**Hand-over note: visit to a builder of welding cells**

The customer builds cells for structural-steel shops and wants a six-axis arc-welding robot on its own floor stand, 400 a year. On its present cells the torch cable catches on the beams and wears out.

**Work**
- Payload 6 kg; reach 2,010 mm from the first axis to the wrist centre.
- The tool loads the wrist with up to 12 N m in bending and 6 N m in twist.
- At least 140°/s on the three main axes, 250°/s on the next two, 400°/s on the last. It turns at least ±150° on its base.
- Repeatability ±0.1 mm.
- The 18 mm torch cable must not catch on the work.
- The robot carries a 6 kg wire feeder, a 15 kg wire spool (270 mm, 50 mm bore) and a seam sensor.

**Place**
- Mounting face 0.9 to 1.1 m above the floor; floor plate within 600 mm square; everything together under 500 kg, for the customer's hoist.
- Fume, grinding dust and spatter, 0 to 45 °C, IP54.
- ISO 10218-1: the arm must hold when power fails.

**Must fit**
- The robot also goes on the customer's tracks without the stand: four M16 on a 320 mm square, two 12 mm dowels 170 mm forward and 132 mm to each side.
- Torch mounts: 62 mm spigot, 6 mm high; eight M4 on a 56 mm circle, with a 4 mm pin midway between two of them.
- Controller and welding supply stand in cabinets; their cables plug in at the base.

**Money**
Works cost €11,000 for arm and stand, without controller and welding equipment.

**Our means**
We machine, weld, cut and bend sheet, paint and assemble. Regional suppliers offer forging, moulding in plastic and rubber, sand and die casting, extrusion, gear cutting, grinding, printing and heat treatment. Drives and bearings come from the catalogue.

# The design

**1. What full stretch asks of the shoulder**

I set mass budgets first: lower arm 26 kg, elbow with feeder 38, forearm 16, wrist 4, payload 6. Stretched level, the shoulder J2 holds 9.81 × (26×0.39 + 38×0.78 + 16×1.4 + 10×2.0) ≈ 806 N m. The elbow J3 holds 9.81 × (16×0.62 + 10×1.22) ≈ 217 N m, with the elbow housing and feeder taken as balanced about it. The turret bearing sees about 974 N m of tilt, since J2 stands 190 mm forward of J1.

The links are 780 mm from J2 to J3, then 200 mm up and 1,020 mm forward to the wrist centre. Reach is 190 + 780 + √(200² + 1,020²) = 2,009 mm.

**2. Where the heavy things ride**

- *Elbow motor.* A parallel linkage would keep it low, but adds bars and bearings and limits how far the arm folds. Motor and reducer on J3 weigh 11.3 kg and cost J2 only 86 N m. They go on the axis.
- *Wire spool.* With its holder it weighs about 17 kg. On the elbow it would add 130 N m and take J2 to 936 of its 977 N m. It goes on the turret.
- *Feeder.* On the turret, the torch cable would have to flex across two more joints. It sits behind the elbow, in line with the forearm.

The turret and base are ductile iron, which is stiff and cheap where mass hardly moves. The cast links beyond J2 are A356-T6.

**3. A torch cable along the middle of the arm**

A cable slung over the forearm is cheapest, but it is the customer's complaint. Mine runs through the hollow J4 drive, the forearm tube, under an arch beside the wrist arm, and through J6. The narrowest place is a 19 mm lane in J4, beside the wrist's leads, for the 18 mm cable.

This decides the wrist. A fork would close in the cable, so a single arm on the right carries the wrist on J5's crossed roller bearing. Motors at the wrist would block the passage, so they sit 240 and 332 mm behind it and drive by toothed belts. J6's drive passes through J5, then a mitre pair and a spur pair.

**4. Drives with little play**

At J1, 3 arc minutes of play in a planetary gearbox would move the wrist 1.75 mm. I buy cycloidal reducers for J1 to J3 and strain-wave units for the wrist.

| Axis | Motor | Ratio | Rated / peak, N m | Motor speed / limit, rpm |
|---|---|---|---|---|
| J1 | 1.5 kW | 90/22 × 30 | 721 / 2,163 | 3,273 / 4,000 |
| J2 | 2 kW | 121 | 977 / 2,500 | 3,227 / 4,000 |
| J3 | 1 kW | 121 | 329 / 987 | 3,227 / 5,000 |
| J4 | 400 W | 50/24 × 50 | 72 / 216 | 5,208 / 6,000 |
| J5 | 200 W | 30/24 × 80 | 30 / 74 | 5,000 / 6,000 |
| J6 | 400 W | 20/24 × 48/28 × 50 | 39 / 50 | 5,952 / 6,000 |

The speeds are for 160°/s on J1 to J3, 300°/s on J4 and J5, and 500°/s on J6. J2 and J3 need no gears before their reducers, which saves cost. J1's motor stands off centre so that the harness can rise through the middle. The amplifier holds J6 to 50 N m to spare the mitre gears. J1's main bearings are rated for 2,450 N m of tilt. Every motor has a brake.

**5. Sections that stay stiff**

The lower arm is a hollow box with 7 mm walls. J2's full 2,500 N m on its slimmest hollow section, 142 × 86 mm, gives about 2.5×10⁶ × 71 / 8.0×10⁶ = 22 MPa, a little more with the rounded corners. A356-T6 yields at some 165 MPa: stiffness and casting set the wall, not strength.

The stand is a 250 mm square tube with an 8 mm wall. Under 974 N m its top tilts enough to move the wrist about 0.12 mm; a 150 mm tube of the same wall would give about 0.6 mm. Filling the column with concrete would add 122 kg and break the 500 kg limit, so it stays empty.

Welding warps the stand's cap. The 23 mm top plate is therefore finished loose, bedded in epoxy and screwed down.

**6. When a main axis overruns**

Stretched, the arm has an estimated 146 kg m² about J1: ½ × 146 × 2.79² ≈ 570 J at full speed. A lug under the turret crushes a honeycomb pad on the base at 159°. At the pad's radius of 212 mm a motor that still drives at its peak adds 2,163 × 33 / 212 ≈ 337 J, 907 J in all. The pad takes 33 kN × 33 mm = 1,089 J and is then renewed; the lug covers 89 % of it on average, which leaves 970 J. That is only 7 % over an estimate: the inertia must be worked out from the finished links, and the pad enlarged if it falls short. A shorter pad of 29 kN × 23 mm = 667 J would stop the swing alone, but with such a motor it would meet 805 J, and the arm could break through. Under 33 kN the lug, 27 to 50 mm wide, bends at about 83 MPa, and the 20 mm rib behind the pad at about 140 MPa even if only drum and box hold it; the iron yields at some 250 MPa. J2 and J3 land on polyurethane buffers; the energy these must take is still to be worked out. The wrist axes have software limits only.

**7. Cables, grease and dust**

The harness rises through a 52 mm tube in J1, climbs the outside of the lower arm in clips, and crosses J2 and J3 in free bows. A splitter at the elbow sends thin leads through J4, kept off the torch cable by a plastic blade. Lip seals, O-rings and liquid sealant close the gear rooms. J1's pinion seal is FKM, because its lip runs at 8.6 m/s. Thin sheet covers lie on soft foam; the stiff gear and side covers lie on rubber.

**8. Making 400 a year**

Die-casting tools for an arm 1 m long would not pay back at this volume. Sand patterns do, and they allow cored hollow links. The castings need draft, 3 mm of stock on machined faces, and openings for the cores.

- Sand cast, then machined: base, turret, lower arm, elbow housing, forearm tube, wrist arm, side cover, wrist body.
- Cut and welded: stand, feeder shelf.
- Laser-cut, some bent: panels, brackets, washer rings.
- Turned: shafts, the J6 liner, tool flange, acetal bushes. Spur gears are hobbed and case-hardened.
- Sawn from drawn tube: the J4 liner.
- Printed in PA12: the J4 cable guide, whose bell mouth and long blade are one piece.
- Bought: motors, reducers, belts, pulleys, mitre gears, bearings, seals, buffers, connectors and welding equipment.

**9. Assembly and service**

1. Weld and paint the stand; bolt it to the sole plate; bed and screw on its top.
2. Join turret, J1 reducer and base; set them on the stand; fit the J1 motor.
3. Fit the J2 reducer and motor, then the lower arm.
4. Build the elbow with its J3 and J4 drives on the bench; bolt it on.
5. Add the forearm tube, then the wrist, built and belted on the bench.
6. Draw in the harness; close the panel and the battery hatch.
7. Fill with grease and set the zeros; then fit torch, sensor, feeder and spool.

The torch cable is pushed in from the flange. Belts are tensioned by sliding their motors. The encoder cells are changed one at a time through a hatch.

**10. Check against the brief**

- Payload 6 kg: met on rated torque with the budget masses, 806 of 977 N m at J2 and 217 of 329 at J3.
- Reach: 2,009.4 mm, which is 2,010 as rated to the nearest 10 mm.
- Wrist moments: met. J4 gives 72 N m and J5 30 for 12 plus about 3 of the wrist's own weight; J6 gives 39 for 6.
- Speeds: the motors' limits allow 160, 300 and 500°/s for the 140, 250 and 400 asked, but the torque there isn't shown. Every motor then turns above its rated speed; raising the stretched arm at 140°/s takes 806 × 2.44 / 0.85 ≈ 2,310 W from J2's 2 kW motor, so its short-time torque curve must be checked. J6's motor has under 1 % of speed left, and only 0.1 % when J5 turns against it at full speed.
- Turning range: met, ±158° for ±150°; the long stop pads take the rest.
- Repeatability: to be tested. Play in J1's spur pair alone is 0.2 / 90 / 30 × 2,009 ≈ 0.15 mm at the wrist when the direction reverses. Where points are approached from both sides, that leaves 0.05 mm of the band, so the J1 pair must be cut with less play.
- Torch cable: catching and life are to be tested, after its tightest bend at J5's limits is worked out. From elbow to flange it runs inside the arm except beside the wrist arm, where only its right side is covered all the way and it bows as J5 bends. The seam sensor's lead still hangs in an outside loop and can catch; it needs guides along the forearm before release. With this torch and sensor fitted, J5 is held to −85° and +100° instead of ±130°, and J6 to ±180° instead of ±360°.
- Feeder, spool and sensor: carried.
- Mounting height 1,010 mm (900 to 1,100) and floor plate 530 mm (at most 600): met.
- Mass: 391 kg budgeted, to be weighed; the iron castings are the uncertain part.
- IP54 and 0 to 45 °C: to be tested.
- ISO 10218-1: brakes on all axes, but their hold isn't shown: J2's needs 806 / 121 ≈ 6.7 N m at the motor, to be compared with its catalogue torque. Conformity to be assessed.
- Foot, torch-mount and cabinet connections: met.
- Cost: not costed; prices for parts and work must be summed against the €11,000. Sand castings, J2 and J3 without extra gears, and catalogue drives serve it.

design.py (build123d, millimetres) builds the pieces and their assembly, and ends with product, the parts list, where each made piece names the folder of its shop programs. Part 1 of 6:

FILE: design.py
"""Six-axis arc-welding robot: 6 kg, 2,010 mm reach, hollow wrist, on its pedestal, with feeder, spool, torch and seam sensor.

Every link is drawn in its own frame: x forward, y to the robot's left, z up, with the lower arm upright and the forearm level.
"""

import math
from dataclasses import dataclass, replace
from functools import cache

from build123d import *


# ------------------------------------------------------------------ axes
BASE_Z = 1010  # floor to the foot of the base
SHOULDER_X, SHOULDER_Z = 190, 530  # J2 from the middle of the foot
ARM_L = 780  # J2 to J3
ELBOW_Z = 200  # J3 to the J4 line
FOREARM_L = 1020  # J3 to the wrist centre
FLANGE_X = 135  # wrist centre to the tool flange
POSE = {"J1": 26, "J2": 18.5, "J3": 8.5, "J4": -20, "J5": 43, "J6": 0}
RANGE = {"J1": (-158, 158), "J2": (-80, 135), "J3": (-155, 81), "J4": (-180, 180), "J5": (-130, 130), "J6": (-360, 360)}

FLOOR = Location()
BASE = Pos(0, 0, BASE_Z) * Rot(0, 0, 180)
TURRET = BASE * Rot(0, 0, POSE["J1"])
ARM = TURRET * Pos(SHOULDER_X, 0, SHOULDER_Z) * Rot(0, POSE["J2"], 0)
ELBOW = ARM * Pos(0, 0, ARM_L) * Rot(0, POSE["J3"], 0)
FOREARM = ELBOW * Pos(FOREARM_L, 0, ELBOW_Z) * Rot(POSE["J4"], 0, 0)  # its origin is the wrist centre
WRIST = FOREARM * Rot(0, POSE["J5"], 0)
TOOL = WRIST * Rot(POSE["J6"], 0, 0)

# ------------------------------------------------------------------ shop sizes
DRAFT = 1.5  # on all castings
STOCK = 3  # on cast faces that are machined
LEAD_IN = 0.8  # chamfer at the mouth of a seat
EDGE = 0.5  # chamfer on turned edges
EDGE_BREAK = 0.4  # on the rims of milled faces that a hand meets; the programs cut it, and it is not drawn
PITCH = {3: 0.5, 4: 0.7, 5: 0.8, 6: 1, 8: 1.25, 10: 1.5, 12: 1.75, 16: 2}
TAP_DRILL = {3: 2.5, 4: 3.3, 5: 4.2, 6: 5, 8: 6.8, 10: 8.5, 12: 10.2, 16: 14}
CLEARANCE = {3: 3.4, 4: 4.5, 5: 5.5, 6: 6.6, 8: 9, 10: 11, 12: 13.5, 16: 18}
DRILL_POINT = 140
O_CORD, O_GROOVE = 3, (2.4, 4)  # O-rings: cord; depth and width of its groove (ISO 3601-2), which squeezes it by a fifth

X, Y, Z = Vector(1, 0, 0), Vector(0, 1, 0), Vector(0, 0, 1)
ORIGIN = (0, 0, 0)
UP = (Align.CENTER, Align.CENTER, Align.MIN)
DOWN = (Align.CENTER, Align.CENTER, Align.MAX)


# ------------------------------------------------------------------ sketching aids
def polar(r, angle):
    return r * math.cos(math.radians(angle)), r * math.sin(math.radians(angle))


def lean(height, draft=DRAFT):
    return height * math.tan(math.radians(draft))


def facing(at, out):
    """The plane through a point, with its z along out."""
    return Plane(Vector(at), x_dir=Y if abs(out.X) > 0.9 else X, z_dir=out)


def on(at, out, turn=0):
    return facing(at, out).location * Rot(0, 0, turn)


def ring(at, out, pcd, count, start=0, skip=()):
    """The points of a bolt circle."""
    return [facing(at, out).from_local_coords(polar(pcd / 2, start + 360 * k / count)) for k in range(count) if k not in skip]


def square(side, z):
    return [(i * side / 2, j * side / 2, z) for i, j in ((1, 1), (-1, 1), (-1, -1), (1, -1))]


def oblong(x0, x1, y0, y1, r=0):
    return [(x0, y0, r), (x1, y0, r), (x1, y1, r), (x0, y1, r)]


def corners_of(at, size):
    return [(at[0] + i * size[0] / 2, at[1] + j * size[1] / 2) for i in (1, -1) for j in (1, -1)]


def closed(turns):
    """A face from its turns: each is a point or the three points of an arc, and straight lines join them."""
    edges = []
    for turn, after in zip(turns, turns[1:] + turns[:1]):
        if len(turn) == 3:
            edges.append(Edge.make_three_point_arc(*turn))
        if (after[0] - turn[-1]).length > 1e-6:
            edges.append(Edge.make_line(turn[-1], after[0]))
    face = Face(Wire(edges))
    return face if face.normal_at().Z > 0 else -face


def outline(corners):
    """A polygon through corners (x, y) or (x, y, radius)."""
    points, turns = [Vector(c[0], c[1]) for c in corners], []
    for k, (corner, p) in enumerate(zip(corners, points)):
        r = corner[2] if len(corner) > 2 else 0
        a, b = (points[k - 1] - p).normalized(), (points[(k + 1) % len(points)] - p).normalized()
        half = math.radians(a.get_angle(b)) / 2
        turns.append([p + a * (r / math.tan(half)), p + (a + b).normalized() * (r / math.sin(half) - r), p + b * (r / math.tan(half))] if r else [p])
    return closed(turns)


def wrap(circles, inset=0):
    """The outline that a string takes, anticlockwise, round circles (x, y, r); it passes inside those with a negative r."""
    circles = [(Vector(x, y), r - inset) for x, y, r in circles]
    sides = [math.degrees(math.atan2((q - p).Y, (q - p).X) - math.acos((r - s) / (q - p).length)) for (p, r), (q, s) in zip(circles, circles[1:] + circles[:1])]
    turns = []
    for k, (p, r) in enumerate(circles):
        sweep = (sides[k] - sides[k - 1]) % 360 - (360 if r < 0 else 0)
        turns.append([p + Vector(polar(r, sides[k - 1] + sweep * part)) for part in (0, 0.5, 1)])
    return closed(turns)


def slab(face, height, draft=DRAFT, edge=0):
    """A face drawn up with draft, its far edge rounded."""
    with BuildPart() as part:
        extrude(face, amount=height, taper=draft)
        if edge:
            fillet(part.faces().sort_by(Axis.Z)[-1].edges(), edge)
    return part.part


def across(face, y0, y1, draft=DRAFT, edge=0):
    """The same for a side view (x, z), drawn from y0 to y1."""
    body = slab(face, abs(y1 - y0), draft, edge)
    return Plane.XZ.offset(-y0) * (body if y1 < y0 else body.mirror(Plane.XY))


def spun(profile, at=ORIGIN, axis=Z):
    """A profile of corners (r, height) or (r, height, radius), revolved about an axis."""
    with BuildPart() as part:
        revolve(Plane.XZ * outline(profile), Axis.Z)
    return facing(at, axis) * part.part


def sleeve(inner, outer, z0, z1, at=ORIGIN, axis=Z):
    return spun(oblong(inner / 2, outer / 2, z0, z1), at, axis)


def skinned(sections, ruled=False):
    return Solid.make_loft([s.outer_wire() for s in sections], ruled)


# ------------------------------------------------------------------ machined features
@dataclass(frozen=True)
class Holes:
    """Like holes. at: their mouths; out: the way out of the metal; spot: a counterbore (diameter, height) that ends at the mouth."""

    kind: str  # drill, tap or ream
    d: float
    depth: float
    out: Vector
    at: list
    through: bool = False
    spot: tuple = None

    @property
    def drill(self):
        return TAP_DRILL[self.d] if self.kind == "tap" else round(self.d - 0.2, 1) if self.kind == "ream" else self.d

    @property
    def drilled(self):
        return self.depth + (0 if self.through or self.kind == "drill" else 3 * PITCH[self.d] if self.kind == "tap" else 0.5)

    def cutters(self):
        head = [(0, self.spot[1]), (self.spot[0] / 2, self.spot[1]), (self.spot[0] / 2, 0), (self.d / 2, 0)] if self.spot else [(0, 0.5), (self.d / 2, 0.5)]
        core = [(self.drill / 2, -self.depth), (self.drill / 2, -self.drilled)] if self.drilled > self.depth else []
        point = 0 if self.through else lean(self.drill / 2, 90 - DRILL_POINT / 2)
        hole = spun([*head, (self.d / 2, -self.depth), *core, (0, -self.drilled - point)])
        return [on(p, self.out) * hole for p in self.at]

    def mates(self, kind, d, depth, gap=0, flip=False, shift=ORIGIN, **more):
        """The holes in line with these in another piece, gap further out."""
        return Holes(kind, d, depth, -self.out if flip else self.out, [Vector(p) + self.out * gap + Vector(shift) for p in self.at], **more)


@dataclass(frozen=True)
class Seat:
    """A round pocket. cored: the hole that is there before; above: metal over its mouth; fit: H7, with a lead-in."""

    d: float
    depth: float
    out: Vector
    at: tuple
    cored: float = 0
    above: float = 0
    fit: bool = False

    def deeper(self, by):
        return replace(self, depth=self.depth + by)

    def cutters(self):
        r, top = self.d / 2, self.above + 0.5
        mouth = [(r + LEAD_IN, top), (r + LEAD_IN, 0), (r, -LEAD_IN)] if self.fit else [(r, top)]
        return [spun([(0, top), *mouth, (r, -self.depth), (0, -self.depth)], self.at, self.out)]


@dataclass(frozen=True)
class Flat:
    """A face milled at a level, within an outline drawn in the facing plane."""

    out: Vector
    at: tuple
    corners: list
    above: float = STOCK

    def cutters(self):
        return [facing(self.at, self.out) * Solid.extrude(outline(self.corners), Z * (self.above + 0.5))]


@dataclass(frozen=True)
class Groove:
    """For an O-ring in a face. d: the ring's bore."""

    d: float
    out: Vector
    at: tuple

    @property
    def outer(self):
        return self.d + 2 * O_CORD

    def cutters(self):
        return [sleeve(self.outer - 2 * O_GROOVE[1], self.outer, -O_GROOVE[0], 0.5, self.at, self.out)]


@dataclass(frozen=True)
class Land:
    """A ring of a cast face, milled flat. d: its middle diameter."""

    d: float
    wide: float
    out: Vector
    at: tuple

    def cutters(self):
        return [sleeve(self.d - self.wide, self.d + self.wide, 0, STOCK + 0.5, self.at, self.out)]


NOTCH = (24, 8, 6)  # length, width, depth


def zero_notch(at, out, r, way):
    """A keyway from radius r out to a rim. With its axis at zero, one gauge key lies in it and in its fellow across the joint."""
    (long, wide, deep), along = NOTCH, facing(ORIGIN, out).to_local_coords(way)
    corners = [(along.X * u - along.Y * v, along.Y * u + along.X * v, round_by) for u, v, round_by in oblong(r, r + long, -wide / 2, wide / 2, wide / 2 - 0.5)]
    return Flat(out, Vector(at) - out * deep, corners, deep)


def machine(*features):
    for feature in features:
        add(feature.cutters(), mode=Mode.SUBTRACT)


def contour(steps, way):
    """Corners (r, z) along steps (diameter, from, to), each outer corner chamfered. way: 1 on a shaft, -1 in a bore. A gap between steps is a cone."""
    corners = []
    for k, (d, z0, z1) in enumerate(steps):
        for z, inward, other in ((z0, 1, steps[k - 1] if k else None), (z1, -1, steps[k + 1] if k + 1 < len(steps) else None)):
            rise = 2 * EDGE if other is None else way * (d - other[0]) / 2 if z in other[1:] else 0
            edge = min(EDGE, rise / 2)
            corners += [(d / 2 - way * edge, z), (d / 2, z + inward * edge)][::inward] if rise > 0 else [(d / 2, z)]
    return corners


def turned(outside, inside=()):
    ends = [(0, outside[0][1]), (0, outside[-1][2])]
    return spun(contour(outside, 1) + (contour(inside, -1) if inside else ends)[::-1])


def tooth_gaps(module, teeth, z0, z1):
    """What the hob takes from a blank: 20 degree involute teeth, one of them on x."""
    pitch, angle = module * teeth / 2, math.radians(20)
    base, root, tip = pitch * math.cos(angle), pitch - 1.25 * module, pitch + 1.05 * module

    def flank(r, k, side):
        roll = math.acos(min(base / r, 1))
        half = (math.pi * module / 2 - BACKLASH * module) / (2 * pitch) + math.tan(angle) - angle - math.tan(roll) + roll
        return Vector(polar(r, 360 * k / teeth + side * math.degrees(half)))

    low, turns = max(base, root), []
    for k in range(teeth):
        foot = [[[flank(root, k, side)]] if low > root else [] for side in (-1, 1)]
        turns += [*foot[0], [flank(r, k, -1) for r in (low, (2 * low + tip) / 3, tip)], [flank(r, k, 1) for r in (tip, (2 * low + tip) / 3, low)], *foot[1]]
    return Pos(0, 0, z0) * Solid.extrude(Face(Wire.make_circle(tip + 0.5), [closed(turns).outer_wire()]), Z * (z1 - z0))


BACKLASH = 0.05  # each gear's teeth are this many modules thin


# ================================================================== bought units
@dataclass(frozen=True)
class Servo:
    """A flange-mounted AC servo motor. Its flange lies on z = 0, the shaft points up and the sockets along x."""

    watts: int
    torque: float  # N m, rated; three times that at peak
    grams: int
    frame: float
    flange: float
    pilot: tuple  # diameter, height
    pcd: float
    bolt: int
    shaft: tuple  # diameter, length, key width
    lengths: tuple  # housing, brake, encoder
    sockets: tuple  # threads of the power and the encoder socket
    rpm: tuple = (3000, 6000)  # rated, top
    tapped: bool = False

    @property
    def bolts(self):
        return ring(ORIGIN, Z, self.pcd, 4, 45)

    @property
    def ports(self):
        """Where the power and the encoder socket stand."""
        body, brake, encoder = self.lengths
        return (self.frame / 2, 0, -body - brake / 2), (0.4 * self.frame, 0, -body - brake - encoder / 2)


J1_MOTOR = Servo(1500, 7.2, 7400, 130, 12, (110, 6), 145, 8, (22, 55, 6), (115, 42, 35), (23, 17), (2000, 4000))
J2_MOTOR = replace(J1_MOTOR, watts=2000, torque=9.5, grams=9200, lengths=(155, 42, 35))
J3_MOTOR = Servo(1000, 3.2, 5000, 110, 10, (95, 5), 130, 8, (19, 55, 6), (118, 42, 35), (23, 17), (3000, 5000))
J4_MOTOR = Servo(400, 1.27, 1400, 60, 8, (50, 3), 70, 5, (14, 30, 5), (62, 32, 22), (12, 12), tapped=True)
WRIST_MOTOR = Servo(200, 0.64, 1100, 60, 7, (50, 3), 70, 4, (14, 30, 5), (50, 28, 22), (12, 12))  # of J5
J6_MOTOR = replace(J4_MOTOR, flange=WRIST_MOTOR.flange, bolt=WRIST_MOTOR.bolt, tapped=False)  # it takes the same plate as J5's
SOCKET_H = {23: 14, 17: 12, 12: 7}
KEY_RISE = {3: 1.2, 5: 2, 6: 2.5}  # DIN 6885 keys, above the shaft
KEYWAY_RISE = {3: 1.4, 5: 2.3, 6: 2.8}  # DIN 6885 keyways, in the hub
END_SCREW = {22: 6, 19: 6, 14: 5}  # DIN 332 threads in the shaft ends


def motor_frame(m):
    """A motor's square section, with its corners cleared for the screws."""
    room = 0.8 * m.bolt + 1
    with BuildSketch() as section:
        Rectangle(m.frame, m.frame)
        with PolarLocations(m.pcd / 2 + (m.frame / 2 - room) * math.sqrt(2), 4, 45, rotate=False):
            RectangleRounded(m.frame, m.frame, room, mode=Mode.SUBTRACT)
    return section.sketch


def make_motor_housing(m):
    body, shaft = m.lengths[0], m.shaft[0]
    with BuildPart() as part:
        extrude(outline(oblong(-m.frame / 2, m.frame / 2, -m.frame / 2, m.frame / 2, m.frame / 12)), amount=-m.flange)
        extrude(motor_frame(m), amount=-body)
        add(turned([(m.pilot[0] - 0.03, -1, m.pilot[1])]))
        add(sleeve(0, 0.8 * m.frame, -0.86 * body, -0.16 * body), mode=Mode.SUBTRACT)  # stator bore
        add(sleeve(0, 2 * shaft, -body, 0), mode=Mode.SUBTRACT)  # bearing seats
        Hole(shaft / 2 + 0.3)
        with Locations(*m.bolts):
            Hole((m.bolt if m.tapped else CLEARANCE[m.bolt]) / 2, m.flange)
    return part.part


def make_motor_stator(m):
    body = m.lengths[0]
    with BuildPart() as part:
        add(sleeve(0.46 * m.frame, 0.8 * m.frame, -0.74 * body, -0.28 * body))  # laminations
        add(spun(oblong(0.26 * m.frame, 0.37 * m.frame, -0.84 * body, -0.18 * body, 0.04 * m.frame)))  # winding
    return part.part


def make_motor_bearings(m):
    body, shaft = m.lengths[0], m.shaft[0]
    with BuildPart() as part:
        for z in (-0.12 * body, -body):
            add(spun(oblong(shaft / 2 + 0.03, shaft, z, z + 0.12 * body, 0.5)))
    return part.part


def make_motor_rotor(m):
    (body, brake, encoder), (d, length, key) = m.lengths, m.shaft
    with BuildPart() as part:
        add(turned([(d / 2, -body - brake - 0.4 * encoder, -body - brake), (d, -body - brake, length)]))
        add(sleeve(0, d + 4, m.pilot[1] + 0.3, m.pilot[1] + 2))  # shoulder for the pinion
        add(sleeve(0, 0.44 * m.frame, -0.74 * body, -0.28 * body))  # magnets
        add(sleeve(0, d + 3, -0.88 * body + 0.05, -0.12 * body - 0.05))  # shoulders between the bearings
        add(sleeve(0, 0.6 * m.frame, -body - 0.3 * brake, -body - 0.15 * brake))  # brake disc
        add(sleeve(0, 0.45 * m.frame, -body - brake - 0.4 * encoder, -body - brake - 0.35 * encoder))  # code disc
        with BuildSketch(facing((d / 4, 0, 0.6 * length), X)):
            SlotOverall(0.65 * length, key - 0.03, rotation=90)
        extrude(amount=d / 4 + KEY_RISE[key])
        with Locations((0, 0, length)):
            Hole(END_SCREW[d] / 2, 2.5 * END_SCREW[d])
    return part.part


def make_motor_brake(m):
    body, brake, _ = m.lengths
    with BuildPart() as part:
        extrude(Pos(0, 0, -body) * motor_frame(m), amount=-brake)
        chamfer(part.faces().sort_by(Axis.Z)[0].edges(), m.frame / 100)
        add(sleeve(0, m.sockets[0], -1, SOCKET_H[m.sockets[0]], m.ports[0], X))
        add(sleeve(0, 0.64 * m.frame, -body - 0.3 * brake - 0.2, -body - 0.15 * brake + 0.2), mode=Mode.SUBTRACT)  # released
        add(sleeve(0.45 * m.frame, 0.65 * m.frame, -body - 0.85 * brake, -body - 0.5 * brake), mode=Mode.SUBTRACT)  # coil
        Hole(m.shaft[0] / 2 + 0.5)
    return part.part


def make_motor_encoder(m):
    top, high = -m.lengths[0] - m.lengths[1], m.lengths[2]
    with BuildPart() as part:
        extrude(Pos(0, 0, top) * outline(oblong(-0.4 * m.frame, 0.4 * m.frame, -0.4 * m.frame, 0.4 * m.frame, m.frame / 4)), amount=-high)
        fillet(part.faces().sort_by(Axis.Z)[0].edges(), m.frame / 25)
        add(sleeve(0, m.sockets[1], -1, SOCKET_H[m.sockets[1]], m.ports[1], X))
        add(sleeve(0, 0.7 * m.frame, top - 0.85 * high, top), mode=Mode.SUBTRACT)
        add(sleeve(0.1 * m.frame, 0.72 * m.frame, top - 0.55 * high, top - 0.48 * high))  # read head board
    return part.part


PLUG = {23: (28, 30, 42), 17: (21, 24, 32), 12: (15, 15, 22)}  # by thread: nut diameter, height of the outlet, its length


def make_plug(thread):
    """An angled, keyed plug on its socket at z = 0; the lead leaves along x."""
    nut, high, long = PLUG[thread]
    with BuildPart() as part:
        add(spun([(0, 0), (nut / 2, 0), (nut / 2, SOCKET_H[thread] + 1, 1), (0.42 * nut, SOCKET_H[thread] + 1), (0.42 * nut, high + 0.42 * nut, 2), (0, high + 0.42 * nut)]))
        add(spun([(0, 0), (0.38 * nut, 0), (0.38 * nut, 0.75 * long), (0.3 * nut, long), (0, long)], (0, 0, high), X))
        add(sleeve(0, thread, 0, SOCKET_H[thread]), mode=Mode.SUBTRACT)
    return part.part


@dataclass(frozen=True)
class Cycloid:
    """A cycloidal reducer with its own main bearings. The output face lies on z = 0 and looks down; the flange seats at z = seat."""

    ratio: int
    torque: int  # N m, rated; 2.5 times that at peak
    tilt: int  # N m that its main bearings carry; twice that in an emergency stop
    grams: int
    od: float
    body: float
    length: float
    seat: float
    flange: float
    case: tuple  # bolt circle, count, thread
    out: float
    hub: tuple  # bolt circle, count, thread
    bore: float

    @property
    def dowel(self):
        return polar(self.hub[0] / 2, 180 / self.hub[1])


J1_UNIT = Cycloid(30, 980, 2450, 19500, 250, 210, 70, 42, 20, (232, 12, 10), 166, (132, 8, 12), 78)
J2_UNIT = Cycloid(121, 1000, 4000, 13900, 222, 190, 80, 38, 20, (206, 12, 8), 150, (118, 12, 10), 41)
J3_UNIT = Cycloid(121, 412, 1660, 6300, 160, 130, 66, 32, 16, (146, 12, 6), 104, (80, 10, 8), 41)
PILOT_H = 3  # an output stands this deep in the link that it carries
HUB_DOWEL = (8, 20)
INPUT_D, INPUT_GRIP = 40, 8  # on the input shafts' seals; under their end screws
O_GROOVE_Z = 6  # from a case's flange to its O-ring
HUB_RINGS = (100, 53)  # bores of the O-rings under the outputs: J1; J2 and J3
PILOT_PLAY = 0.08  # off a turned spigot that goes into a large milled bore
UNIT_PLAY = 0.03  # the reducers' spigots are h7
J1_INPUT_D, J1_INPUT_BORE, J1_INPUT_TOP, J1_INPUT_PCD = 96, 64, 79, 80


def cycloid_race(u):
    """Inner radius of the case, and where the main bearings and the discs lie."""
    return u.out / 2 + (u.body - u.out) / 4, (12, 22), (u.length - 12, u.length - 2), (23, u.length - 13)


def crankshafts(u):
    return ring(ORIGIN, Z, (u.out + u.bore) / 2, 3), (u.out - u.bore) / 4


def make_cycloid_case(u):
    r = cycloid_race(u)[0]
    with BuildPart() as part:
        add(turned([(u.body - UNIT_PLAY, 6, u.seat - u.flange), (u.od, u.seat - u.flange, u.seat), (u.body - UNIT_PLAY, u.seat, u.length)], [(u.out + 0.6, 6, 12), (2 * r, 12, u.length)]))
        add(sleeve(u.body - 2 * O_GROOVE[0], u.od, u.seat + O_GROOVE_Z, u.seat + O_GROOVE_Z + O_GROOVE[1]), mode=Mode.SUBTRACT)
        with Locations(*ring((0, 0, u.seat), Z, *u.case[:2])):
            Hole(CLEARANCE[u.case[2]] / 2)
    return part.part


def make_cycloid_bearings(u):
    r, *bearings, _ = cycloid_race(u)
    with BuildPart() as part:
        for z0, z1 in bearings:  # angular-contact pair
            add(spun(oblong(u.out / 2 + 0.03, r, z0, z1, 1)))
    return part.part


def make_cycloid_carrier(u):
    (z0, z1), (cranks, crank_d) = cycloid_race(u)[3], crankshafts(u)
    with BuildPart() as part:
        add(turned([(u.out - UNIT_PLAY, 0, z0)], [(u.bore, 0, z0)]))  # output flange
        add(sleeve(u.bore, u.out - UNIT_PLAY, z1, u.length))  # hold flange
        with Locations((0, 0, z0)), PolarLocations((u.out + u.bore) / 4, 6):  # three crankshafts and three posts
            Cylinder(crank_d / 2, z1 - z0, align=UP)
        with Locations(*ring(ORIGIN, Z, *u.hub[:2])):
            Cylinder(u.hub[2] / 2, 2 * u.hub[2], align=UP, mode=Mode.SUBTRACT)
        with Locations(u.dowel):
            Cylinder(HUB_DOWEL[0] / 2, HUB_DOWEL[1] / 2 + 2, align=UP, mode=Mode.SUBTRACT)
    return part.part


def make_cycloid_discs(u):
    (r, _, _, (z0, z1)), crank_d, throw = cycloid_race(u), crankshafts(u)[1], 1.2
    with BuildPart() as part:
        for side, z in ((1, z0), (-1, (z0 + z1) / 2 + 0.25)):  # half a turn apart
            with BuildSketch(Plane.XY.offset(z)):
                with Locations((side * throw, 0)):
                    Circle(r - throw - 0.3)
                Circle(u.bore / 2 + 1.2, mode=Mode.SUBTRACT)
                with PolarLocations((u.out + u.bore) / 4, 6):
                    Circle(crank_d / 2, mode=Mode.SUBTRACT)
            extrude(amount=(z1 - z0) / 2 - 0.25)
    return part.part


def make_cycloid_input(u, m, motor_z):
    """The input gear of a solid reducer, bored and keyed for its motor."""
    (d, length, key), top = m.shaft, motor_z - m.pilot[1] - 2
    with BuildPart() as part:
        add(turned([(INPUT_D, 4, top)]))
        add(sleeve(0, d + 0.02, motor_z - length - 1, top), mode=Mode.SUBTRACT)
        machine(Holes("drill", CLEARANCE[END_SCREW[d]], INPUT_GRIP, -Z, [(0, 0, motor_z - length - 1 - INPUT_GRIP)], True, (14, top)))
        with Locations((0, 0, top)):
            Box(d / 2 + KEYWAY_RISE[key], key, top - motor_z + length, align=(Align.MIN, Align.CENTER, Align.MAX), mode=Mode.SUBTRACT)
    return part.part


def make_j1_input():
    with BuildPart() as part:
        add(turned([(J1_UNIT.bore - 0.6, 4, J1_UNIT.length + 0.5), (J1_INPUT_D - 0.04, J1_UNIT.length + 0.5, J1_INPUT_TOP)], [(J1_INPUT_BORE, 4, J1_INPUT_TOP)]))
        z0, z1 = cycloid_race(J1_UNIT)[3]
        add(sleeve(J1_INPUT_BORE + 2, J1_UNIT.bore + 1.6, z0 + 0.1, z1 - 0.1))  # sun gear
        with Locations(*ring((0, 0, J1_INPUT_TOP), Z, J1_INPUT_PCD, 6)):
            Hole(6 / 2, 8)
    return part.part


def make_o_ring(bore):
    """At its free size."""
    with BuildPart() as part:
        Torus((bore + O_CORD) / 2, O_CORD / 2)
    return part.part


@dataclass(frozen=True)
class Wave:
    """A hollow strain-wave unit on its crossed roller bearing. The flange seats on z = 0, the output looks up and the input down."""

    size: int
    ratio: int
    torque: tuple  # N m: rated, peak
    drag: float  # N m that its seals, bearings and grease take at the input, with no load
    grams: tuple  # housing, output, input
    od: float
    flange: float
    case: tuple  # bolt circle, count, thread
    body: float
    depth: float
    top: float
    bottom: float
    bore: float
    shaft: float
    out: float
    hub: tuple  # bolt circle, count, thread
    end: tuple  # input end: diameter, bolt circle, thread

    def dowel(self, at, out, turn=0):
        """Where the pin stands that clocks what the output carries."""
        return ring(at, out, self.hub[0], 1, turn + 180 / self.hub[1])


J4_UNIT = Wave(32, 50, (76, 216), 0.85, (3060, 900, 400), 147, 11, (132, 12, 5), 115, 32.5, 25, 39.5, 36, 44, 97, (72, 12, 5), (66, 57, 4))
J5_UNIT = Wave(20, 80, (34, 74), 0.33, (938, 276, 120), 95, 8, (84, 12, 3), 74, 25.5, 19, 31.5, 21, 26, 62, (46, 8, 4), (34, 27.5, 3))
J6_UNIT = Wave(25, 50, (39, 98), 0.56, (1428, 420, 200), 115, 9, (102, 8, 4), 90, 27.5, 21, 33.5, 29, 35, 76, (57, 12, 4), (42, 35.5, 3))
OUTPUT_PIN = (4, 10)


def make_wave_housing(u):
    with BuildPart() as part:
        add(turned([(u.body - UNIT_PLAY, -u.depth, 0), (u.od, 0, u.flange), (u.body - UNIT_PLAY, u.flange, u.top - PILOT_H - 1)]))
        add(sleeve(0, u.out + 0.6, 2, u.top), mode=Mode.SUBTRACT)  # crossed roller bearing
        add(sleeve(0, 2.54 * u.size, 6 - u.depth, -2), mode=Mode.SUBTRACT)  # flexspline
        Hole(u.shaft / 2 + 0.3)
        with Locations(*ring(ORIGIN, Z, *u.case[:2])):
            Hole(CLEARANCE[u.case[2]] / 2)
    return part.part


def make_wave_output(u):
    with BuildPart() as part:
        add(turned([(u.out - UNIT_PLAY, 2.3, u.top)], [(u.shaft + 0.6, 2.3, u.top)]))
        with Locations(*ring((0, 0, u.top), Z, *u.hub[:2])):
            Hole(u.hub[2] / 2, 2.5 * u.hub[2])
        with Locations(*u.dowel((0, 0, u.top), Z)):
            Hole(OUTPUT_PIN[0] / 2, OUTPUT_PIN[1] / 2 + 1)
    return part.part


def make_wave_input(u):
    with BuildPart() as part:
        add(turned([(u.end[0] - 0.03, -u.bottom, -u.depth - 0.4), (u.shaft, -u.depth - 0.4, u.top - 1)]))
        add(sleeve(0, 2.54 * u.size - 0.6, -u.depth / 2, -2.3))  # wave generator
        Hole(u.bore / 2)
        with Locations(*ring((0, 0, -u.bottom), Z, u.end[1], 6)):
            Cylinder(u.end[2] / 2, u.bottom - u.depth - 1, align=UP, mode=Mode.SUBTRACT)
    return part.part


BELT_PITCH, BELT_W, BELT_LAND, BELT_BACK = 5, 9, 0.57, 1.1  # HTD 5M
BELT_TOOTH = (1.3, 0.8, 1.9)  # half width at the root and at the tip, depth
PULLEY_W, PULLEY_FLANGE = 13, 1.2
SMALL_SHAFT = 8
SET_SCREW = 4  # it bears on the key, and only keeps the pulley from sliding
PULLEY_KEY = (3, 10)  # DIN 6885 A, under the pulleys of J4 and J6: side, length
MOTOR_TEETH = 24  # on the motors of J4, J5 and J6


def pitch_radius(teeth):
    return teeth * BELT_PITCH / (2 * math.pi)


def belt_span(teeth, first, second):
    """Distance between the axes of two pulleys under a belt."""
    r1, r2, span = pitch_radius(first), pitch_radius(second), teeth * BELT_PITCH / 2
    for _ in range(8):
        a = math.asin((r1 - r2) / span)
        span = (teeth * BELT_PITCH - r1 * (math.pi + 2 * a) - r2 * (math.pi - 2 * a)) / (2 * math.cos(a))
    return span


def belt_point(belt, s, h):
    """The point s along a belt (teeth, first pulley, second pulley), from the top of the first, and h outside its pitch line."""
    r1, r2, span = pitch_radius(belt[1]), pitch_radius(belt[2]), belt_span(*belt)
    a = math.asin((r1 - r2) / span)
    run, turn = span * math.cos(a), r2 * (math.pi - 2 * a)
    if s < run:
        return (r1 + h) * math.sin(a) + s * math.cos(a), (r1 + h) * math.cos(a) - s * math.sin(a)
    if s < run + turn:
        t = math.pi / 2 - a - (s - run) / r2
        return span + (r2 + h) * math.cos(t), (r2 + h) * math.sin(t)
    if s < 2 * run + turn:
        return span + (r2 + h) * math.sin(a) - (s - run - turn) * math.cos(a), -(r2 + h) * math.cos(a) - (s - run - turn) * math.sin(a)
    t = a - math.pi / 2 - (s - 2 * run - turn) / r1
    return (r1 + h) * math.cos(t), (r1 + h) * math.sin(t)


def belt_phases(belt):
    """The angles at which a tooth of the belt lies in the first and in the second pulley."""
    span = belt_span(*belt)
    first, second = (belt_point(belt, (k + 0.5) * BELT_PITCH, 0) for k in (belt[0] - 3, round(span / BELT_PITCH) + 2))
    return math.degrees(math.atan2(first[1], first[0])), math.degrees(math.atan2(second[1], second[0] - span))


def make_belt(belt):
    root, tip, deep = BELT_TOOTH
    teeth = [belt_point(belt, (k + 0.5) * BELT_PITCH + u, -BELT_LAND + h) for k in range(belt[0]) for u, h in ((-root, 0.1), (-tip, -deep), (tip, -deep), (root, 0.1))]
    with BuildPart() as part:
        extrude(wrap([(0, 0, pitch_radius(belt[1])), (belt_span(*belt), 0, pitch_radius(belt[2]))], -BELT_BACK), amount=BELT_W / 2, both=True)
        extrude(Face(Wire.make_polygon(teeth)), amount=BELT_W, both=True, mode=Mode.SUBTRACT)
    return part.part


def pulley_blank(teeth, flanges=(-1,)):
    """A pulley about z = 0, with a groove on x. A motor's has both flanges; a driven one has only the inner, so that the belt slides on from the side."""
    r, (root, tip, deep) = pitch_radius(teeth) - BELT_LAND, BELT_TOOTH
    with BuildPart() as part:
        with BuildSketch():
            Circle(r)
            with PolarLocations(r, teeth):
                Polygon((0.2, root + 0.25), (-deep - 0.2, tip + 0.15), (-deep - 0.2, -tip - 0.15), (0.2, -root - 0.25), align=None, mode=Mode.SUBTRACT)
        extrude(amount=PULLEY_W / 2 - PULLEY_FLANGE, both=True)
        with Locations(*((0, 0, side * (PULLEY_W - PULLEY_FLANGE) / 2) for side in flanges)):
            Cylinder(r + 2.5, PULLEY_FLANGE)
    return part.part


def keyway(d, key, z0, z1):
    with Locations((0, 0, z0)):
        Box(d / 2 + KEYWAY_RISE[key], key, z1 - z0, align=(Align.MIN, Align.CENTER, Align.MIN), mode=Mode.SUBTRACT)


def keyseat(d, z):
    """For a pulley's key, on the x side of a shaft."""
    side, long = PULLEY_KEY
    deep = side - KEY_RISE[side]
    return Flat(X, (d / 2 - deep, 0, z), oblong(-side / 2, side / 2, -long / 2, long / 2, side / 2), deep)


def make_pulley_key():
    side, long = PULLEY_KEY
    with BuildPart() as part:
        with BuildSketch():
            SlotOverall(long, side)
        extrude(amount=side)
        chamfer(part.edges().filter_by(Plane.XY), 0.2)
    return part.part


def make_pulley(teeth, bore, key, flanges=(-1,)):
    with BuildPart() as part:
        add(pulley_blank(teeth, flanges))
        Hole(bore / 2 + 0.01)
        keyway(bore, key, -PULLEY_W / 2, PULLEY_W / 2)
        add(sleeve(0, SET_SCREW, 0, teeth, ORIGIN, X), mode=Mode.SUBTRACT)
    return part.part


BEARING_688 = (8, 16, 5)
BOND_GAP = 0.03  # round their outer rings, for retaining compound
BEARING_61809, BEARING_61810 = (45, 58, 7), (50, 65, 7)
INPUT_PILOT = 2  # a pulley or gear sits this deep over the input end of a strain-wave unit
J5_PULLEY_GRIP = 6


def make_j5_pulley(teeth):
    """Bored for the input end of the J5 unit below, and for the J6 shaft's bearing above."""
    low = INPUT_PILOT - PULLEY_W / 2
    with BuildPart() as part:
        add(pulley_blank(teeth))
        machine(Seat(J5_UNIT.end[0], INPUT_PILOT, -Z, (0, 0, -PULLEY_W / 2)), Seat(BEARING_688[1] + BOND_GAP, BEARING_688[2], Z, (0, 0, PULLEY_W / 2)))
        machine(Holes("drill", CLEARANCE[3], J5_PULLEY_GRIP, Z, ring((0, 0, low + J5_PULLEY_GRIP), Z, J5_UNIT.end[1], 6), True, (6, PULLEY_W)))
        Hole(7)
    return part.part


MITRE_TEETH, MITRE_FACE, MITRE_FRONT, MITRE_BACK, MITRE_HUB = 20, 4, 6.5, 17, 16  # module 1; front and back from the apex
MITRE_PIN, MITRE_PIN_Z = (2.5, 16), 14  # ISO 8752, through hub and shaft: it takes the torque and the thrust


def cross_hole(d, z):
    return Holes("drill", MITRE_PIN[0], d, X, [(d / 2, 0, z)], True)


def make_mitre_pin():
    """As it sits in its hole."""
    d, long = MITRE_PIN
    with BuildPart() as part:
        Cylinder(d / 2, long, align=DOWN)
        chamfer(part.edges().filter_by(GeomType.CIRCLE), d / 5, d / 10)
        Hole(0.3 * d)
        with Locations((0, -d / 2)):
            Box(0.12 * d, d, long, align=DOWN, mode=Mode.SUBTRACT)
    return part.part


def make_mitre_gear():
    """The apex is the origin and the hub points up z; a tooth lies on x."""
    cone = MITRE_TEETH / math.sqrt(2)
    tooth = [(-0.98, -1.3), (-0.7, 0), (-0.28, 0.95), (0.28, 0.95), (0.7, 0), (0.98, -1.3)]

    def spot(scale, across, high):
        return Vector(cone + high, across * math.sqrt(2), cone - high) * (scale / math.sqrt(2))

    small = 1 - MITRE_FACE / cone
    heel, toe = spot(1, 0, -1.2), spot(small, 0, -1.2)
    with BuildPart() as part:
        add(spun([(0, MITRE_FRONT), (5, MITRE_FRONT), (toe.X, toe.Z), (heel.X, heel.Z), (MITRE_HUB / 2, heel.Z + 0.8), (MITRE_HUB / 2, MITRE_BACK), (0, MITRE_BACK)]))
        with PolarLocations(0, MITRE_TEETH):
            add(Solid.make_loft([Wire.make_polygon([spot(scale, *corner) for corner in tooth]) for scale in (small + 0.01, 0.99)], True))
        Hole(SMALL_SHAFT / 2 + 0.01)
        machine(cross_hole(MITRE_HUB, MITRE_PIN_Z))
    return part.part


def make_bearing_ring(size, outer):
    bore, od, wide = size
    split = bore + (od - bore) / 3
    return turned([(od, 0, wide)], [(split + 0.1, 0, wide)]) if outer else sleeve(bore, split, 0, wide)


def make_lip_seal(bore, od, wide):
    """DIN 3760 A; the open side looks up."""
    r, s, t = bore / 2, od / 2, min(2, (od - bore) / 7)
    return spun([(r + t, 0), (s, 0), (s, wide), (s - t, wide), (s - t, t), (r + 1.75 * t, t), (r + 1.5 * t, wide - t / 2), (r + t / 2, wide - t / 2), (r, wide - 1.25 * t), (r + t, t)])


SCREW_HEAD = {3: (5.5, 2.5), 4: (7, 3), 5: (8.5, 4), 6: (10, 5), 8: (13, 6), 10: (16, 8), 12: (18, 10), 16: (24, 14)}  # ISO 4762: diameter, key
BUTTON_HEAD = {3: (5.7, 1.65, 2), 4: (7.6, 2.2, 2.5), 5: (9.5, 2.75, 3)}  # ISO 7380: diameter, height, key


def shank(m, length):
    return [(0, -length), (0.39 * m, -length), (m / 2, 0.12 * m - length), (m / 2, 0)]


def socket(key, top, depth):
    return Pos(0, 0, top) * Solid.extrude(outline([polar(key / math.sqrt(3), 60 * k) for k in range(6)]), Z * -depth)


@cache
def make_screw(standard, m, length):
    with BuildPart() as part:
        if standard == "ISO4762":
            head, key = SCREW_HEAD[m]
            add(spun([*shank(m, length), (head / 2, 0), (head / 2, 0.9 * m), (0.45 * head, m), (0, m)]))
            add(socket(key, m, 0.55 * m), mode=Mode.SUBTRACT)
        elif standard == "ISO7380":
            head, high, key = BUTTON_HEAD[m]
            add(spun([*shank(m, length), (head / 2, 0), (head / 2, 0.15 * high), (0.38 * head, 0.75 * high), (0.65 * key, high), (0, high)]))
            add(socket(key, high, 0.6 * high), mode=Mode.SUBTRACT)
        elif standard == "ISO4026":
            add(spun([*shank(m, length), (0, 0)]))
            add(socket(m / 2, 0, m / 2), mode=Mode.SUBTRACT)
        else:  # ISO 4017
            add(spun([*shank(m, length), (0.87 * m, 0), (0.87 * m, 0.54 * m), (0.72 * m, 0.625 * m), (0, 0.625 * m)]))
            add(socket(1.5 * m, m, length + m), mode=Mode.INTERSECT)
    return part.part


@cache
def make_dowel(d, length):
    return spun([(0, 0), (0.4 * d, 0), (d / 2, 0.1 * d), (d / 2, length - 0.1 * d), (0.4 * d, length), (0, length)])


DIAMOND_GRIP, DIAMOND_PLAY, DIAMOND_LAND, DIAMOND_FLANK = 0.02, 0.03, 0.2, 30  # on the shank; off the head; width of a land, over d; angle of a flank


@cache
def make_diamond_pin(d, length):
    """Its round lower half is pressed in. Its head bears only on two lands, at +y and -y, so that its hole may lie a little off along x."""
    seat, r, land = (d + DIAMOND_GRIP) / 2, (d - DIAMOND_PLAY) / 2, DIAMOND_LAND * d / 2
    side, tip = land + lean(r, DIAMOND_FLANK), r + land / lean(1, DIAMOND_FLANK)
    with BuildPart() as part:
        add(spun([(0, 0), (0.4 * d, 0), (seat, 0.1 * d), (seat, length / 2), (r, length / 2), (r, length - 0.1 * d), (0.4 * d, length), (0, length)]))
        with BuildSketch(Plane.XY.offset(length / 2)):
            Circle(d)
            Polygon((side, 0), (0, tip), (-side, 0), (0, -tip), align=None, mode=Mode.SUBTRACT)
        extrude(amount=length / 2, mode=Mode.SUBTRACT)
    return part.part


def make_washer(bore, od, thick):
    return sleeve(bore, od, 0, thick)


def make_lock_nut():
    """ISO 10511 M4."""
    with BuildPart() as part:
        add(socket(7, 3.2, 3.2))
        add(spun([(0, 3.2), (3.3, 3.2), (2.8, 5), (0, 5)]))
        Hole(4 / 2)
    return part.part


def make_grease_plug():
    """M10; its sealing washer is part of the collar"""
    with BuildPart() as part:
        add(spun([*shank(10, 8), (7, 0), (7, 3, 0.5), (0, 3)]))
        add(socket(5, 3, 5), mode=Mode.SUBTRACT)
    return part.part


FITTING_H = 16


def make_grease_fitting():
    with BuildPart() as part:
        add(spun([*shank(10, 8), (0, 0)]))
        add(socket(14, FITTING_H, FITTING_H))
        Hole(2.5)
    return part.part


GROMMET_RIM, GROMMET_DEEP, GROMMET_TIGHT = 2, 7, 0.8  # rubber plugs and grommets are this much larger than their holes
SMALL_PLUG_D = 9


def make_hole_plug(d):
    r = (d + GROMMET_TIGHT) / 2
    return spun([(0, -2), (d / 2 - 2, -2), (d / 2 - 2, -6), (d / 2 - 0.5, -6), (r, -5), (r, 0), (d / 2 + 1.5, 0), (d / 2 + 1, 1.5), (0, 2)])


def make_grommet(opening, leads):
    """A split grommet for an opening (length, width), with a hole for each lead (x, y, diameter)."""
    long, wide = opening
    with BuildPart() as part:
        for grown, high in ((2 * GROMMET_RIM, GROMMET_RIM), (GROMMET_TIGHT, -GROMMET_DEEP)):
            with BuildSketch():
                SlotOverall(long + grown, wide + grown) if long > wide else Circle((wide + grown) / 2)
            extrude(amount=high)
        for x, y, d in leads:
            with Locations((x, y)):
                Hole(d / 2 + 0.25)
    return part.part


BUFFER, BUFFER_SCREW, BUFFER_GRIP = (40, 36), 16, 16  # the rear stop of J3
BUFFER_TAP, BUFFER_BOSS = 28, 38  # depth of its thread; diameter of the boss behind it


def make_buffer():
    """Polyurethane, bonded round a flanged steel bush that the screw clamps."""
    (d, high), shank_r, head_r = BUFFER, (BUFFER_SCREW + 0.5) / 2, (SCREW_HEAD[BUFFER_SCREW][0] + 0.5) / 2
    return spun([(shank_r, 0), (d / 2, 0), (d / 2, high, 2), (head_r, high), (head_r, BUFFER_GRIP), (shank_r, BUFFER_GRIP)])


@dataclass(frozen=True)
class Stop:
    """A buffer that is struck on its end, and the cast table that it stands on, which is drawn along y."""

    size: tuple  # diameter, height
    stud: tuple  # thread, length
    at: tuple  # its foot
    angle: float  # of its axis, from x toward z
    table: tuple  # width, thickness
    reach: tuple  # y of the table's root and of its end

    @property
    def tap(self):
        x, z = polar(1, self.angle)
        return Holes("tap", self.stud[0], self.stud[1] + 2, Vector(x, -lean(1), z).normalized(), [self.at])

    def cast(self):
        (x, y, z), (wide, thick) = self.at, self.table
        return across(Pos(x, z) * Rot(0, 0, self.angle) * Pos(lean(self.reach[0] - y), 0) * outline(oblong(-thick, 0, -wide / 2, wide / 2, 5)), *self.reach)


def make_stud_buffer(size, stud):
    """Polyurethane, bonded on a steel plate with a stud."""
    return spun([*shank(*stud), (size[0] / 2, 0), (size[0] / 2, size[1], 4), (0, size[1])])


BUNDLE_D, LEADS_D, SENSOR_LEAD_D = 35, 30, 8  # the harness; the leads to feeder and wrist; the sensor's lead


def make_p_clip(d):
    """A rubber-lined P-clip for an M6 screw at the origin; the bundle runs along y, at x = -(d / 2 + 11)."""
    with BuildPart() as part:
        with Locations((-d / 4, 0, 0)):
            Box(d / 2 + 16, 15, 2, align=UP)
        add(sleeve(0, d + 5, -7.5, 7.5, clip_eye(d), Y))
        add(sleeve(0, d, -8, 8, clip_eye(d), Y), mode=Mode.SUBTRACT)
        with Locations(ORIGIN):
            Hole(CLEARANCE[6] / 2, 3)
    return part.part


CLAMP_D, CLAMP_EYE, CLAMP_THREAD = 44, 38, (8, 12)  # bore, height of its middle, the nut under it


def make_pipe_clamp():
    """Rubber-lined, in two halves; the harness runs along x."""
    m, deep = CLAMP_THREAD
    with BuildPart() as part:
        add(socket(13, CLAMP_EYE - CLAMP_D / 2, CLAMP_EYE - CLAMP_D / 2))
        with Locations((0, 0, CLAMP_EYE)):
            Box(14, CLAMP_D + 32, 6)  # ears
        add(sleeve(0, CLAMP_D + 8, -8, 8, (0, 0, CLAMP_EYE), X))
        add(sleeve(0, CLAMP_D, -9, 9, (0, 0, CLAMP_EYE), X), mode=Mode.SUBTRACT)
        Cylinder(m / 2, deep, align=UP, mode=Mode.SUBTRACT)
    return part.part


def clip_eye(d):
    return -d / 2 - 11, 0, d / 2 + 2.6


# ================================================================== pedestal
SOLE, SOLE_T = 530, 20
PEDESTAL_FOOT, PEDESTAL_FOOT_T, PEDESTAL_BOLTS = 450, 20, 390
COLUMN, COLUMN_WALL, COLUMN_R = 250, 8, 20
COLUMN_Z = SOLE_T + PEDESTAL_FOOT_T
TOP_PLATE, TOP_T = 25, 23  # as cut, and as faced
COLUMN_CAP, COLUMN_CAP_T, COLUMN_CAP_HOLE, TOP_SCREWS = 270, 20, 160, 200  # it is welded on, and the finished top is screwed to it
COLUMN_L = BASE_Z - TOP_T - COLUMN_CAP_T - COLUMN_Z
GUSSET, GUSSET_T = (95, 250), 12
PLATE_R, PLATE_EDGE = 12, 1  # the corners; the chamfer on the plasma-cut edges that a hand meets
FOOT, FOOT_BOLTS, FOOT_DOWELS = 370, 320, (170, 132)  # four M16 on a 320 square, a 12 mm dowel and a diamond pin
FOOT_DOWEL = (12, 30)

SOLE_TAPS = Holes("tap", 16, SOLE_T, Z, square(PEDESTAL_BOLTS, SOLE_T), True)
SOLE_ANCHORS = Holes("drill", 18, SOLE_T, Z, [(i * (SOLE / 2 - 20), j * 120, SOLE_T) for i in (1, -1) for j in (1, -1)], True)
PEDESTAL_FOOT_HOLES = Holes("drill", CLEARANCE[16], PEDESTAL_FOOT_T, Z, square(PEDESTAL_BOLTS, PEDESTAL_FOOT_T), True)
VENT = 20  # in the foot: drains the column when it is washed for painting
COLUMN_CAP_TAPS = Holes("tap", 12, COLUMN_CAP_T, Z, square(TOP_SCREWS, COLUMN_CAP_T) + ring((0, 0, COLUMN_CAP_T), Z, TOP_SCREWS, 4), True)
TOP_HOLES = COLUMN_CAP_TAPS.mates("drill", CLEARANCE[COLUMN_CAP_TAPS.d], TOP_T, TOP_T - COLUMN_CAP_T, through=True)  # the screws' heads stand in the hollow of the base
TOP_TAPS = Holes("tap", 16, TOP_T, Z, square(FOOT_BOLTS, TOP_T), True)
TOP_TOOLING = Holes("drill", CLEARANCE[8], TOP_T, Z, [(x, y, TOP_T) for x, y in corners_of((0, 0), (FOOT_BOLTS - 100, FOOT_BOLTS))], True)  # they steady the plate while it is faced
TOP_DOWELS = Holes("ream", FOOT_DOWEL[0], FOOT_DOWEL[1] / 2, Z, [(FOOT_DOWELS[0], side * FOOT_DOWELS[1], TOP_T) for side in (1, -1)])


def vent(thick):
    return Holes("drill", VENT, thick, Z, [(0, 0, thick)], True)


def plate(side, thick, *holes, overhangs=False):
    with BuildPart() as part:
        with BuildSketch():
            RectangleRounded(side, side, PLATE_R)
        extrude(amount=thick)
        lower, _, upper = part.edges().group_by(Axis.Z)
        chamfer(upper + lower if overhangs else upper, PLATE_EDGE)
        machine(*holes)
    return part.part


def make_sole_plate():
    return plate(SOLE, SOLE_T, SOLE_TAPS, SOLE_ANCHORS)


def make_pedestal_foot():
    return plate(PEDESTAL_FOOT, PEDESTAL_FOOT_T, PEDESTAL_FOOT_HOLES, vent(PEDESTAL_FOOT_T))


def make_pedestal_top():
    return plate(FOOT, TOP_T, TOP_HOLES, TOP_TAPS, TOP_TOOLING, TOP_DOWELS, overhangs=True)


def make_column_cap():
    with BuildPart() as part:
        with BuildSketch():
            RectangleRounded(COLUMN_CAP, COLUMN_CAP, COLUMN_R + (COLUMN_CAP - COLUMN) / 2)
            RectangleRounded(COLUMN_CAP_HOLE, COLUMN_CAP_HOLE, COLUMN_R, mode=Mode.SUBTRACT)
        extrude(amount=COLUMN_CAP_T)
        chamfer(part.faces().sort_by(Axis.Z)[0].outer_wire().edges(), PLATE_EDGE)
        machine(COLUMN_CAP_TAPS)
    return part.part


def make_column():
    with BuildPart() as part:
        with BuildSketch():
            RectangleRounded(COLUMN, COLUMN, COLUMN_R)
            RectangleRounded(COLUMN - 2 * COLUMN_WALL, COLUMN - 2 * COLUMN_WALL, COLUMN_R - COLUMN_WALL, mode=Mode.SUBTRACT)
        extrude(amount=COLUMN_L)
    return part.part


def make_gusset():
    (wide, high), land = GUSSET, 12
    with BuildPart() as part:
        with BuildSketch():
            Polygon((land, 0), (wide, 0), (wide, land), (land, high), (0, high), (0, land), align=None)  # the corner clears the column's bead
        extrude(amount=GUSSET_T)
    return part.part


# ================================================================== base
IRON_WALL = 9
FOOT_T, FOOT_SEAT = 25, 22
BASE_R, BASE_H, BASE_BOSS_R = 196, 151, 94
J1_Z = 177  # output face of the J1 reducer
J1_HUB_GRIP = 20
BOX_X, BOX_FRONT, BOX_W, BOX_H, TUNNEL_H = -322, -234, 250, 195, 127
BOX_WINDOW, BOX_FLANGE = (196, 24, 172), 18  # width, sill, lintel
CABLE_TUBE_D, CABLE_TUBE_BORE, CABLE_TUBE_COLLAR = 60, 52, (65, 4)
J1_STOP_R, J1_STOP_RIB = 212, (20, 155)  # the rib between drum and box: thickness, top
J1_STOP_PAD, J1_STOP_CRUSH = (32, 25, 48), (33, 33)  # the pad on each of its sides: width, height, length; it gives at a steady force, in kN, over this stroke
J1_ZERO_PIN = 8  # with J1 at zero, a gauge pin drops through the turret's skirt into that rib
J1_GREASE_R, J1_GREASE_Z = 42, 60  # grease enters under the reducer, by a hose from the drum's side, and leaves at the turret's port

HATCH_AT, HATCH_Y, HATCH_WINDOW, HATCH, HATCH_SCREWS = (-252, 66), -126, (92, 88), (120, 116), (106, 102)  # the cells' hatch
HATCH_FRAME = (HATCH[0] + 6, TUNNEL_H - 1)  # width and height of the cast frame that it lies on
CLAMP_AT, CLAMP_SINK = (-193, 10, 18), 8.5  # the harness clamp keeps the twist of J1 from the sockets
BOX_DRAFT, RATING_PLATE, RATING_PLATE_AT = 1.2, (68, 38, 0.8), (-281, 122)  # the plate on the box's left side, and its x and z
BASE_RIBS = 6

FOOT_HOLES = Holes("drill", CLEARANCE[16], FOOT_SEAT, Z, square(FOOT_BOLTS, FOOT_SEAT), True, (32, FOOT_T - FOOT_SEAT))
FOOT_DOWEL_HOLES = Holes("ream", FOOT_DOWEL[0], FOOT_T, -Z, [(x, y, 0) for x, y, _ in TOP_DOWELS.at], True)
LIFTING_TAPS = Holes("tap", 10, FOOT_T, Z, [(i * 135, j * 172, FOOT_T) for i in (1, -1) for j in (1, -1)], True)  # for transport brackets and the earth lead
J1_HUB_HOLES = Holes("drill", CLEARANCE[J1_UNIT.hub[2]], J1_HUB_GRIP, -Z, ring((0, 0, J1_Z - J1_HUB_GRIP), Z, *J1_UNIT.hub[:2]), True)
J1_DOWEL_HOLE = Holes("ream", HUB_DOWEL[0], HUB_DOWEL[1] / 2, Z, [(*polar(J1_UNIT.hub[0] / 2, 180 / J1_UNIT.hub[1]), J1_Z)])
J1_HOSE_TAP = Holes("tap", 10, J1_HUB_GRIP, -Z, [(0, -J1_GREASE_R, J1_Z - J1_HUB_GRIP)], True)
J1_INLET_TAP = Holes("tap", 10, 19, -Y, [(0, 4 - BASE_R, J1_GREASE_Z)], True, (16, 3))
HATCH_TAPS = Holes("tap", 4, 9, -Y, [(x, HATCH_Y, z) for x, z in corners_of(HATCH_AT, HATCH_SCREWS)])
BASE_VENTS = Holes("drill", SMALL_PLUG_D, IRON_WALL, Z, ring((0, 0, BASE_H), Z, 280, 4, 45), True)  # under the turret's skirt; they hold the casting on the mill's fixture, and are then plugged
CLAMP_HOLE = Holes("drill", CLEARANCE[CLAMP_THREAD[0]], CLAMP_AT[2] - CLAMP_SINK, -Z, [(*CLAMP_AT[:2], CLAMP_SINK)], True, (15, CLAMP_SINK))
PANEL_TAPS = Holes("tap", 5, 11, -X, [(BOX_X, y, z) for y, z in ((109, 30), (109, 166), (0, 183), (-109, 166), (-109, 30), (0, 12))])
BASE_CUTS = {
    "vents": BASE_VENTS,
    "foot": Flat(-Z, ORIGIN, oblong(BOX_X - 25, BASE_R + 20, -BASE_R - 20, BASE_R + 20)),
    "bolt face": Seat(J1_UNIT.hub[0] + 24, STOCK, -Z, (0, 0, J1_Z - J1_HUB_GRIP - STOCK), CABLE_TUBE_D - 6),
    "hub holes": J1_HUB_HOLES,
    "foot dowels": FOOT_DOWEL_HOLES,
    "clamp hole": CLAMP_HOLE,
    "grease hose thread": J1_HOSE_TAP,
    "boss": Seat(2 * BASE_BOSS_R + 6, STOCK, Z, (0, 0, J1_Z + PILOT_H + STOCK), CABLE_TUBE_D - 6),
    "reducer pilot": Seat(J1_UNIT.out, PILOT_H, Z, (0, 0, J1_Z + PILOT_H), CABLE_TUBE_D - 6, fit=True),
    "O-ring groove": Groove(HUB_RINGS[0], Z, (0, 0, J1_Z)),
    "grease room": Seat(2 * J1_GREASE_R + 8, 3, Z, (0, 0, J1_Z), CABLE_TUBE_D - 6),
    "tube bore": Seat(CABLE_TUBE_D, J1_HUB_GRIP, -Z, (0, 0, J1_Z - J1_HUB_GRIP), CABLE_TUBE_D - 6, fit=True),
    "hub dowel": J1_DOWEL_HOLE,
    "foot holes": FOOT_HOLES,
    "lifting threads": LIFTING_TAPS,
    "zero hole": Holes("ream", J1_ZERO_PIN, 10, Z, [(-J1_STOP_R, 0, J1_STOP_RIB[1])]),
    "hatch face": Flat(-Y, (HATCH_AT[0], HATCH_Y, HATCH_AT[1]), oblong(-HATCH[0] / 2 - 22, HATCH[0] / 2 + 4, -HATCH[1] / 2 - 22, HATCH[1] / 2 + 14, 11), 2 * STOCK),
    "hatch threads": HATCH_TAPS,
    "grease inlet": J1_INLET_TAP,
    "panel face": Flat(-X, (BOX_X, 0, 0), oblong(-BOX_W / 2 - 20, BOX_W / 2 + 20, -BOX_H - 20, 20), 2 * STOCK),
    "panel threads": PANEL_TAPS,
}


def boss_behind(tap, d):
    return spun([(0, -tap.depth), (d / 2 - 2, -tap.depth, 3), (d / 2, 0), (0, 0)], tap.at[0], tap.out)


@cache
def base_skin():
    low, top = -STOCK, J1_Z + PILOT_H + STOCK
    with BuildPart() as part:
        add(Pos(0, 0, low) * slab(outline(oblong(-FOOT / 2, FOOT / 2, -FOOT / 2, FOOT / 2, 24)), FOOT_T - low, edge=3))
        add(spun([(0, low), (BASE_R, low), (BASE_R - lean(BASE_H), BASE_H, 10), (BASE_BOSS_R + 1, BASE_H, 8), (BASE_BOSS_R, top), (0, top)]))
        add(Pos(0, 0, low) * slab(outline(oblong(BOX_X + 30, -100, 4 - BOX_W / 2, BOX_W / 2 - 4, 10)), TUNNEL_H - low, edge=8))
        add(Pos(0, 0, low) * slab(outline(oblong(BOX_X - 2 * STOCK, BOX_FRONT, -BOX_W / 2 - 2, BOX_W / 2 + 2, 12)), BOX_H - low, BOX_DRAFT, 5))
        add(Pos(HATCH_AT[0], HATCH_Y, low) * slab(outline(oblong(-HATCH_FRAME[0] / 2, HATCH_FRAME[0] / 2, -2 * STOCK, 22, 5)), HATCH_FRAME[1] - low, BOX_DRAFT))  # frame of the hatch
        add(Pos(0, 0, TUNNEL_H) * slab(outline(oblong(BOX_FRONT - 8, 18 - BASE_R, -J1_STOP_RIB[0] / 2, J1_STOP_RIB[0] / 2)), J1_STOP_RIB[1] - TUNNEL_H))
    return part.part


@cache
def base_room():
    r, roof, w = BASE_R - IRON_WALL - 2, BASE_H - IRON_WALL, BOX_W / 2 - IRON_WALL - 5
    under, (wide, sill, lintel) = J1_Z - J1_HUB_GRIP - STOCK, BOX_WINDOW
    with BuildPart() as part:
        add(spun([(0, -STOCK), (r - 8, -STOCK), (r - 8, 16), (r, 26), (r - 2, roof, 8), (BASE_BOSS_R - 10, roof, 5), (BASE_BOSS_R - 12, under), (CABLE_TUBE_D / 2 - 3, under), (CABLE_TUBE_D / 2 - 3, under + 30), (0, under + 30)]))
        with PolarLocations(0, BASE_RIBS, 30):
            add(across(outline([(BASE_BOSS_R - 4, roof + 2), (BASE_BOSS_R - 4, roof - 14), (r + 2, roof - 60), (r + 2, roof + 2)]), -4, 4, 0), mode=Mode.SUBTRACT)
        add(Pos(0, 0, IRON_WALL) * slab(outline(oblong(BOX_X + BOX_FLANGE + 4, -140, 2 - w, w - 2, 8)), TUNNEL_H - 2 * IRON_WALL, edge=5))
        add(Pos(0, 0, IRON_WALL) * slab(outline(oblong(BOX_X + BOX_FLANGE - 3, BOX_FRONT - IRON_WALL, -w - 4, w + 4, 8)), BOX_H - 2 * IRON_WALL, edge=5))
        extrude(facing((BOX_X - 10, 0, 0), X) * outline(oblong(-wide / 2, wide / 2, sill, lintel, 14)), amount=BOX_FLANGE + 20)
        with BuildSketch(Plane.XZ.offset(8 - HATCH_Y)):
            with Locations(HATCH_AT):
                RectangleRounded(*HATCH_WINDOW, 6)
        extrude(amount=-36)
        add([boss_behind(J1_INLET_TAP, 28), spun([(0, -CLAMP_AT[2]), (15, -CLAMP_AT[2]), (12, 0, 2), (0, 0)], CLAMP_AT)], mode=Mode.SUBTRACT)
    return part.part


def make_base():
    with BuildPart() as part:
        add(base_skin())
        add(base_room(), mode=Mode.SUBTRACT)
        machine(*BASE_CUTS.values())
    return part.part


CABLE_TUBE_Z = J1_Z - J1_HUB_GRIP - CABLE_TUBE_COLLAR[1]
CABLE_TUBE = ([(CABLE_TUBE_COLLAR[0], 0, 4), (CABLE_TUBE_D + 0.07, 4, 24), (CABLE_TUBE_D - 0.05, 25, 146), (CABLE_TUBE_D - 2.5, 150, 151)], [(CABLE_TUBE_BORE, 0, 151)])
BARB_D, BARB_BACK, BARB_LAND = CABLE_TUBE_BORE + 0.7, 9, 1  # on the bush in each end of the tube; its back is measured from the bush's head
BARB_GROOVE_D, BARB_GROOVE_W, BARB_ROOM = CABLE_TUBE_BORE + 1, 4, 0.2
BARB_GROOVES = [(BARB_GROOVE_D, z, z + BARB_GROOVE_W) for z in (BARB_BACK - BARB_ROOM, CABLE_TUBE[1][0][2] - BARB_BACK + BARB_ROOM - BARB_GROOVE_W)]


def make_cable_tube():
    with BuildPart() as part:
        add(turned(*CABLE_TUBE))
        add([sleeve(0, *groove) for groove in BARB_GROOVES], mode=Mode.SUBTRACT)
    return part.part


TUBE_BUSH = ([(CABLE_TUBE_BORE + 0.1, -12, 0), (CABLE_TUBE_D - 1, 0, 6)], [(47, -12, 6)], 5)  # outside, bore, radius of the mouth
TUBE_BUSH_D, TUBE_BUSH_TIP, _ = TUBE_BUSH[0][0]
BARB = [(TUBE_BUSH_D / 2, TUBE_BUSH_TIP + EDGE), (BARB_D / 2, -BARB_BACK - BARB_LAND), (BARB_D / 2, -BARB_BACK), (TUBE_BUSH_D / 2, -BARB_BACK)]
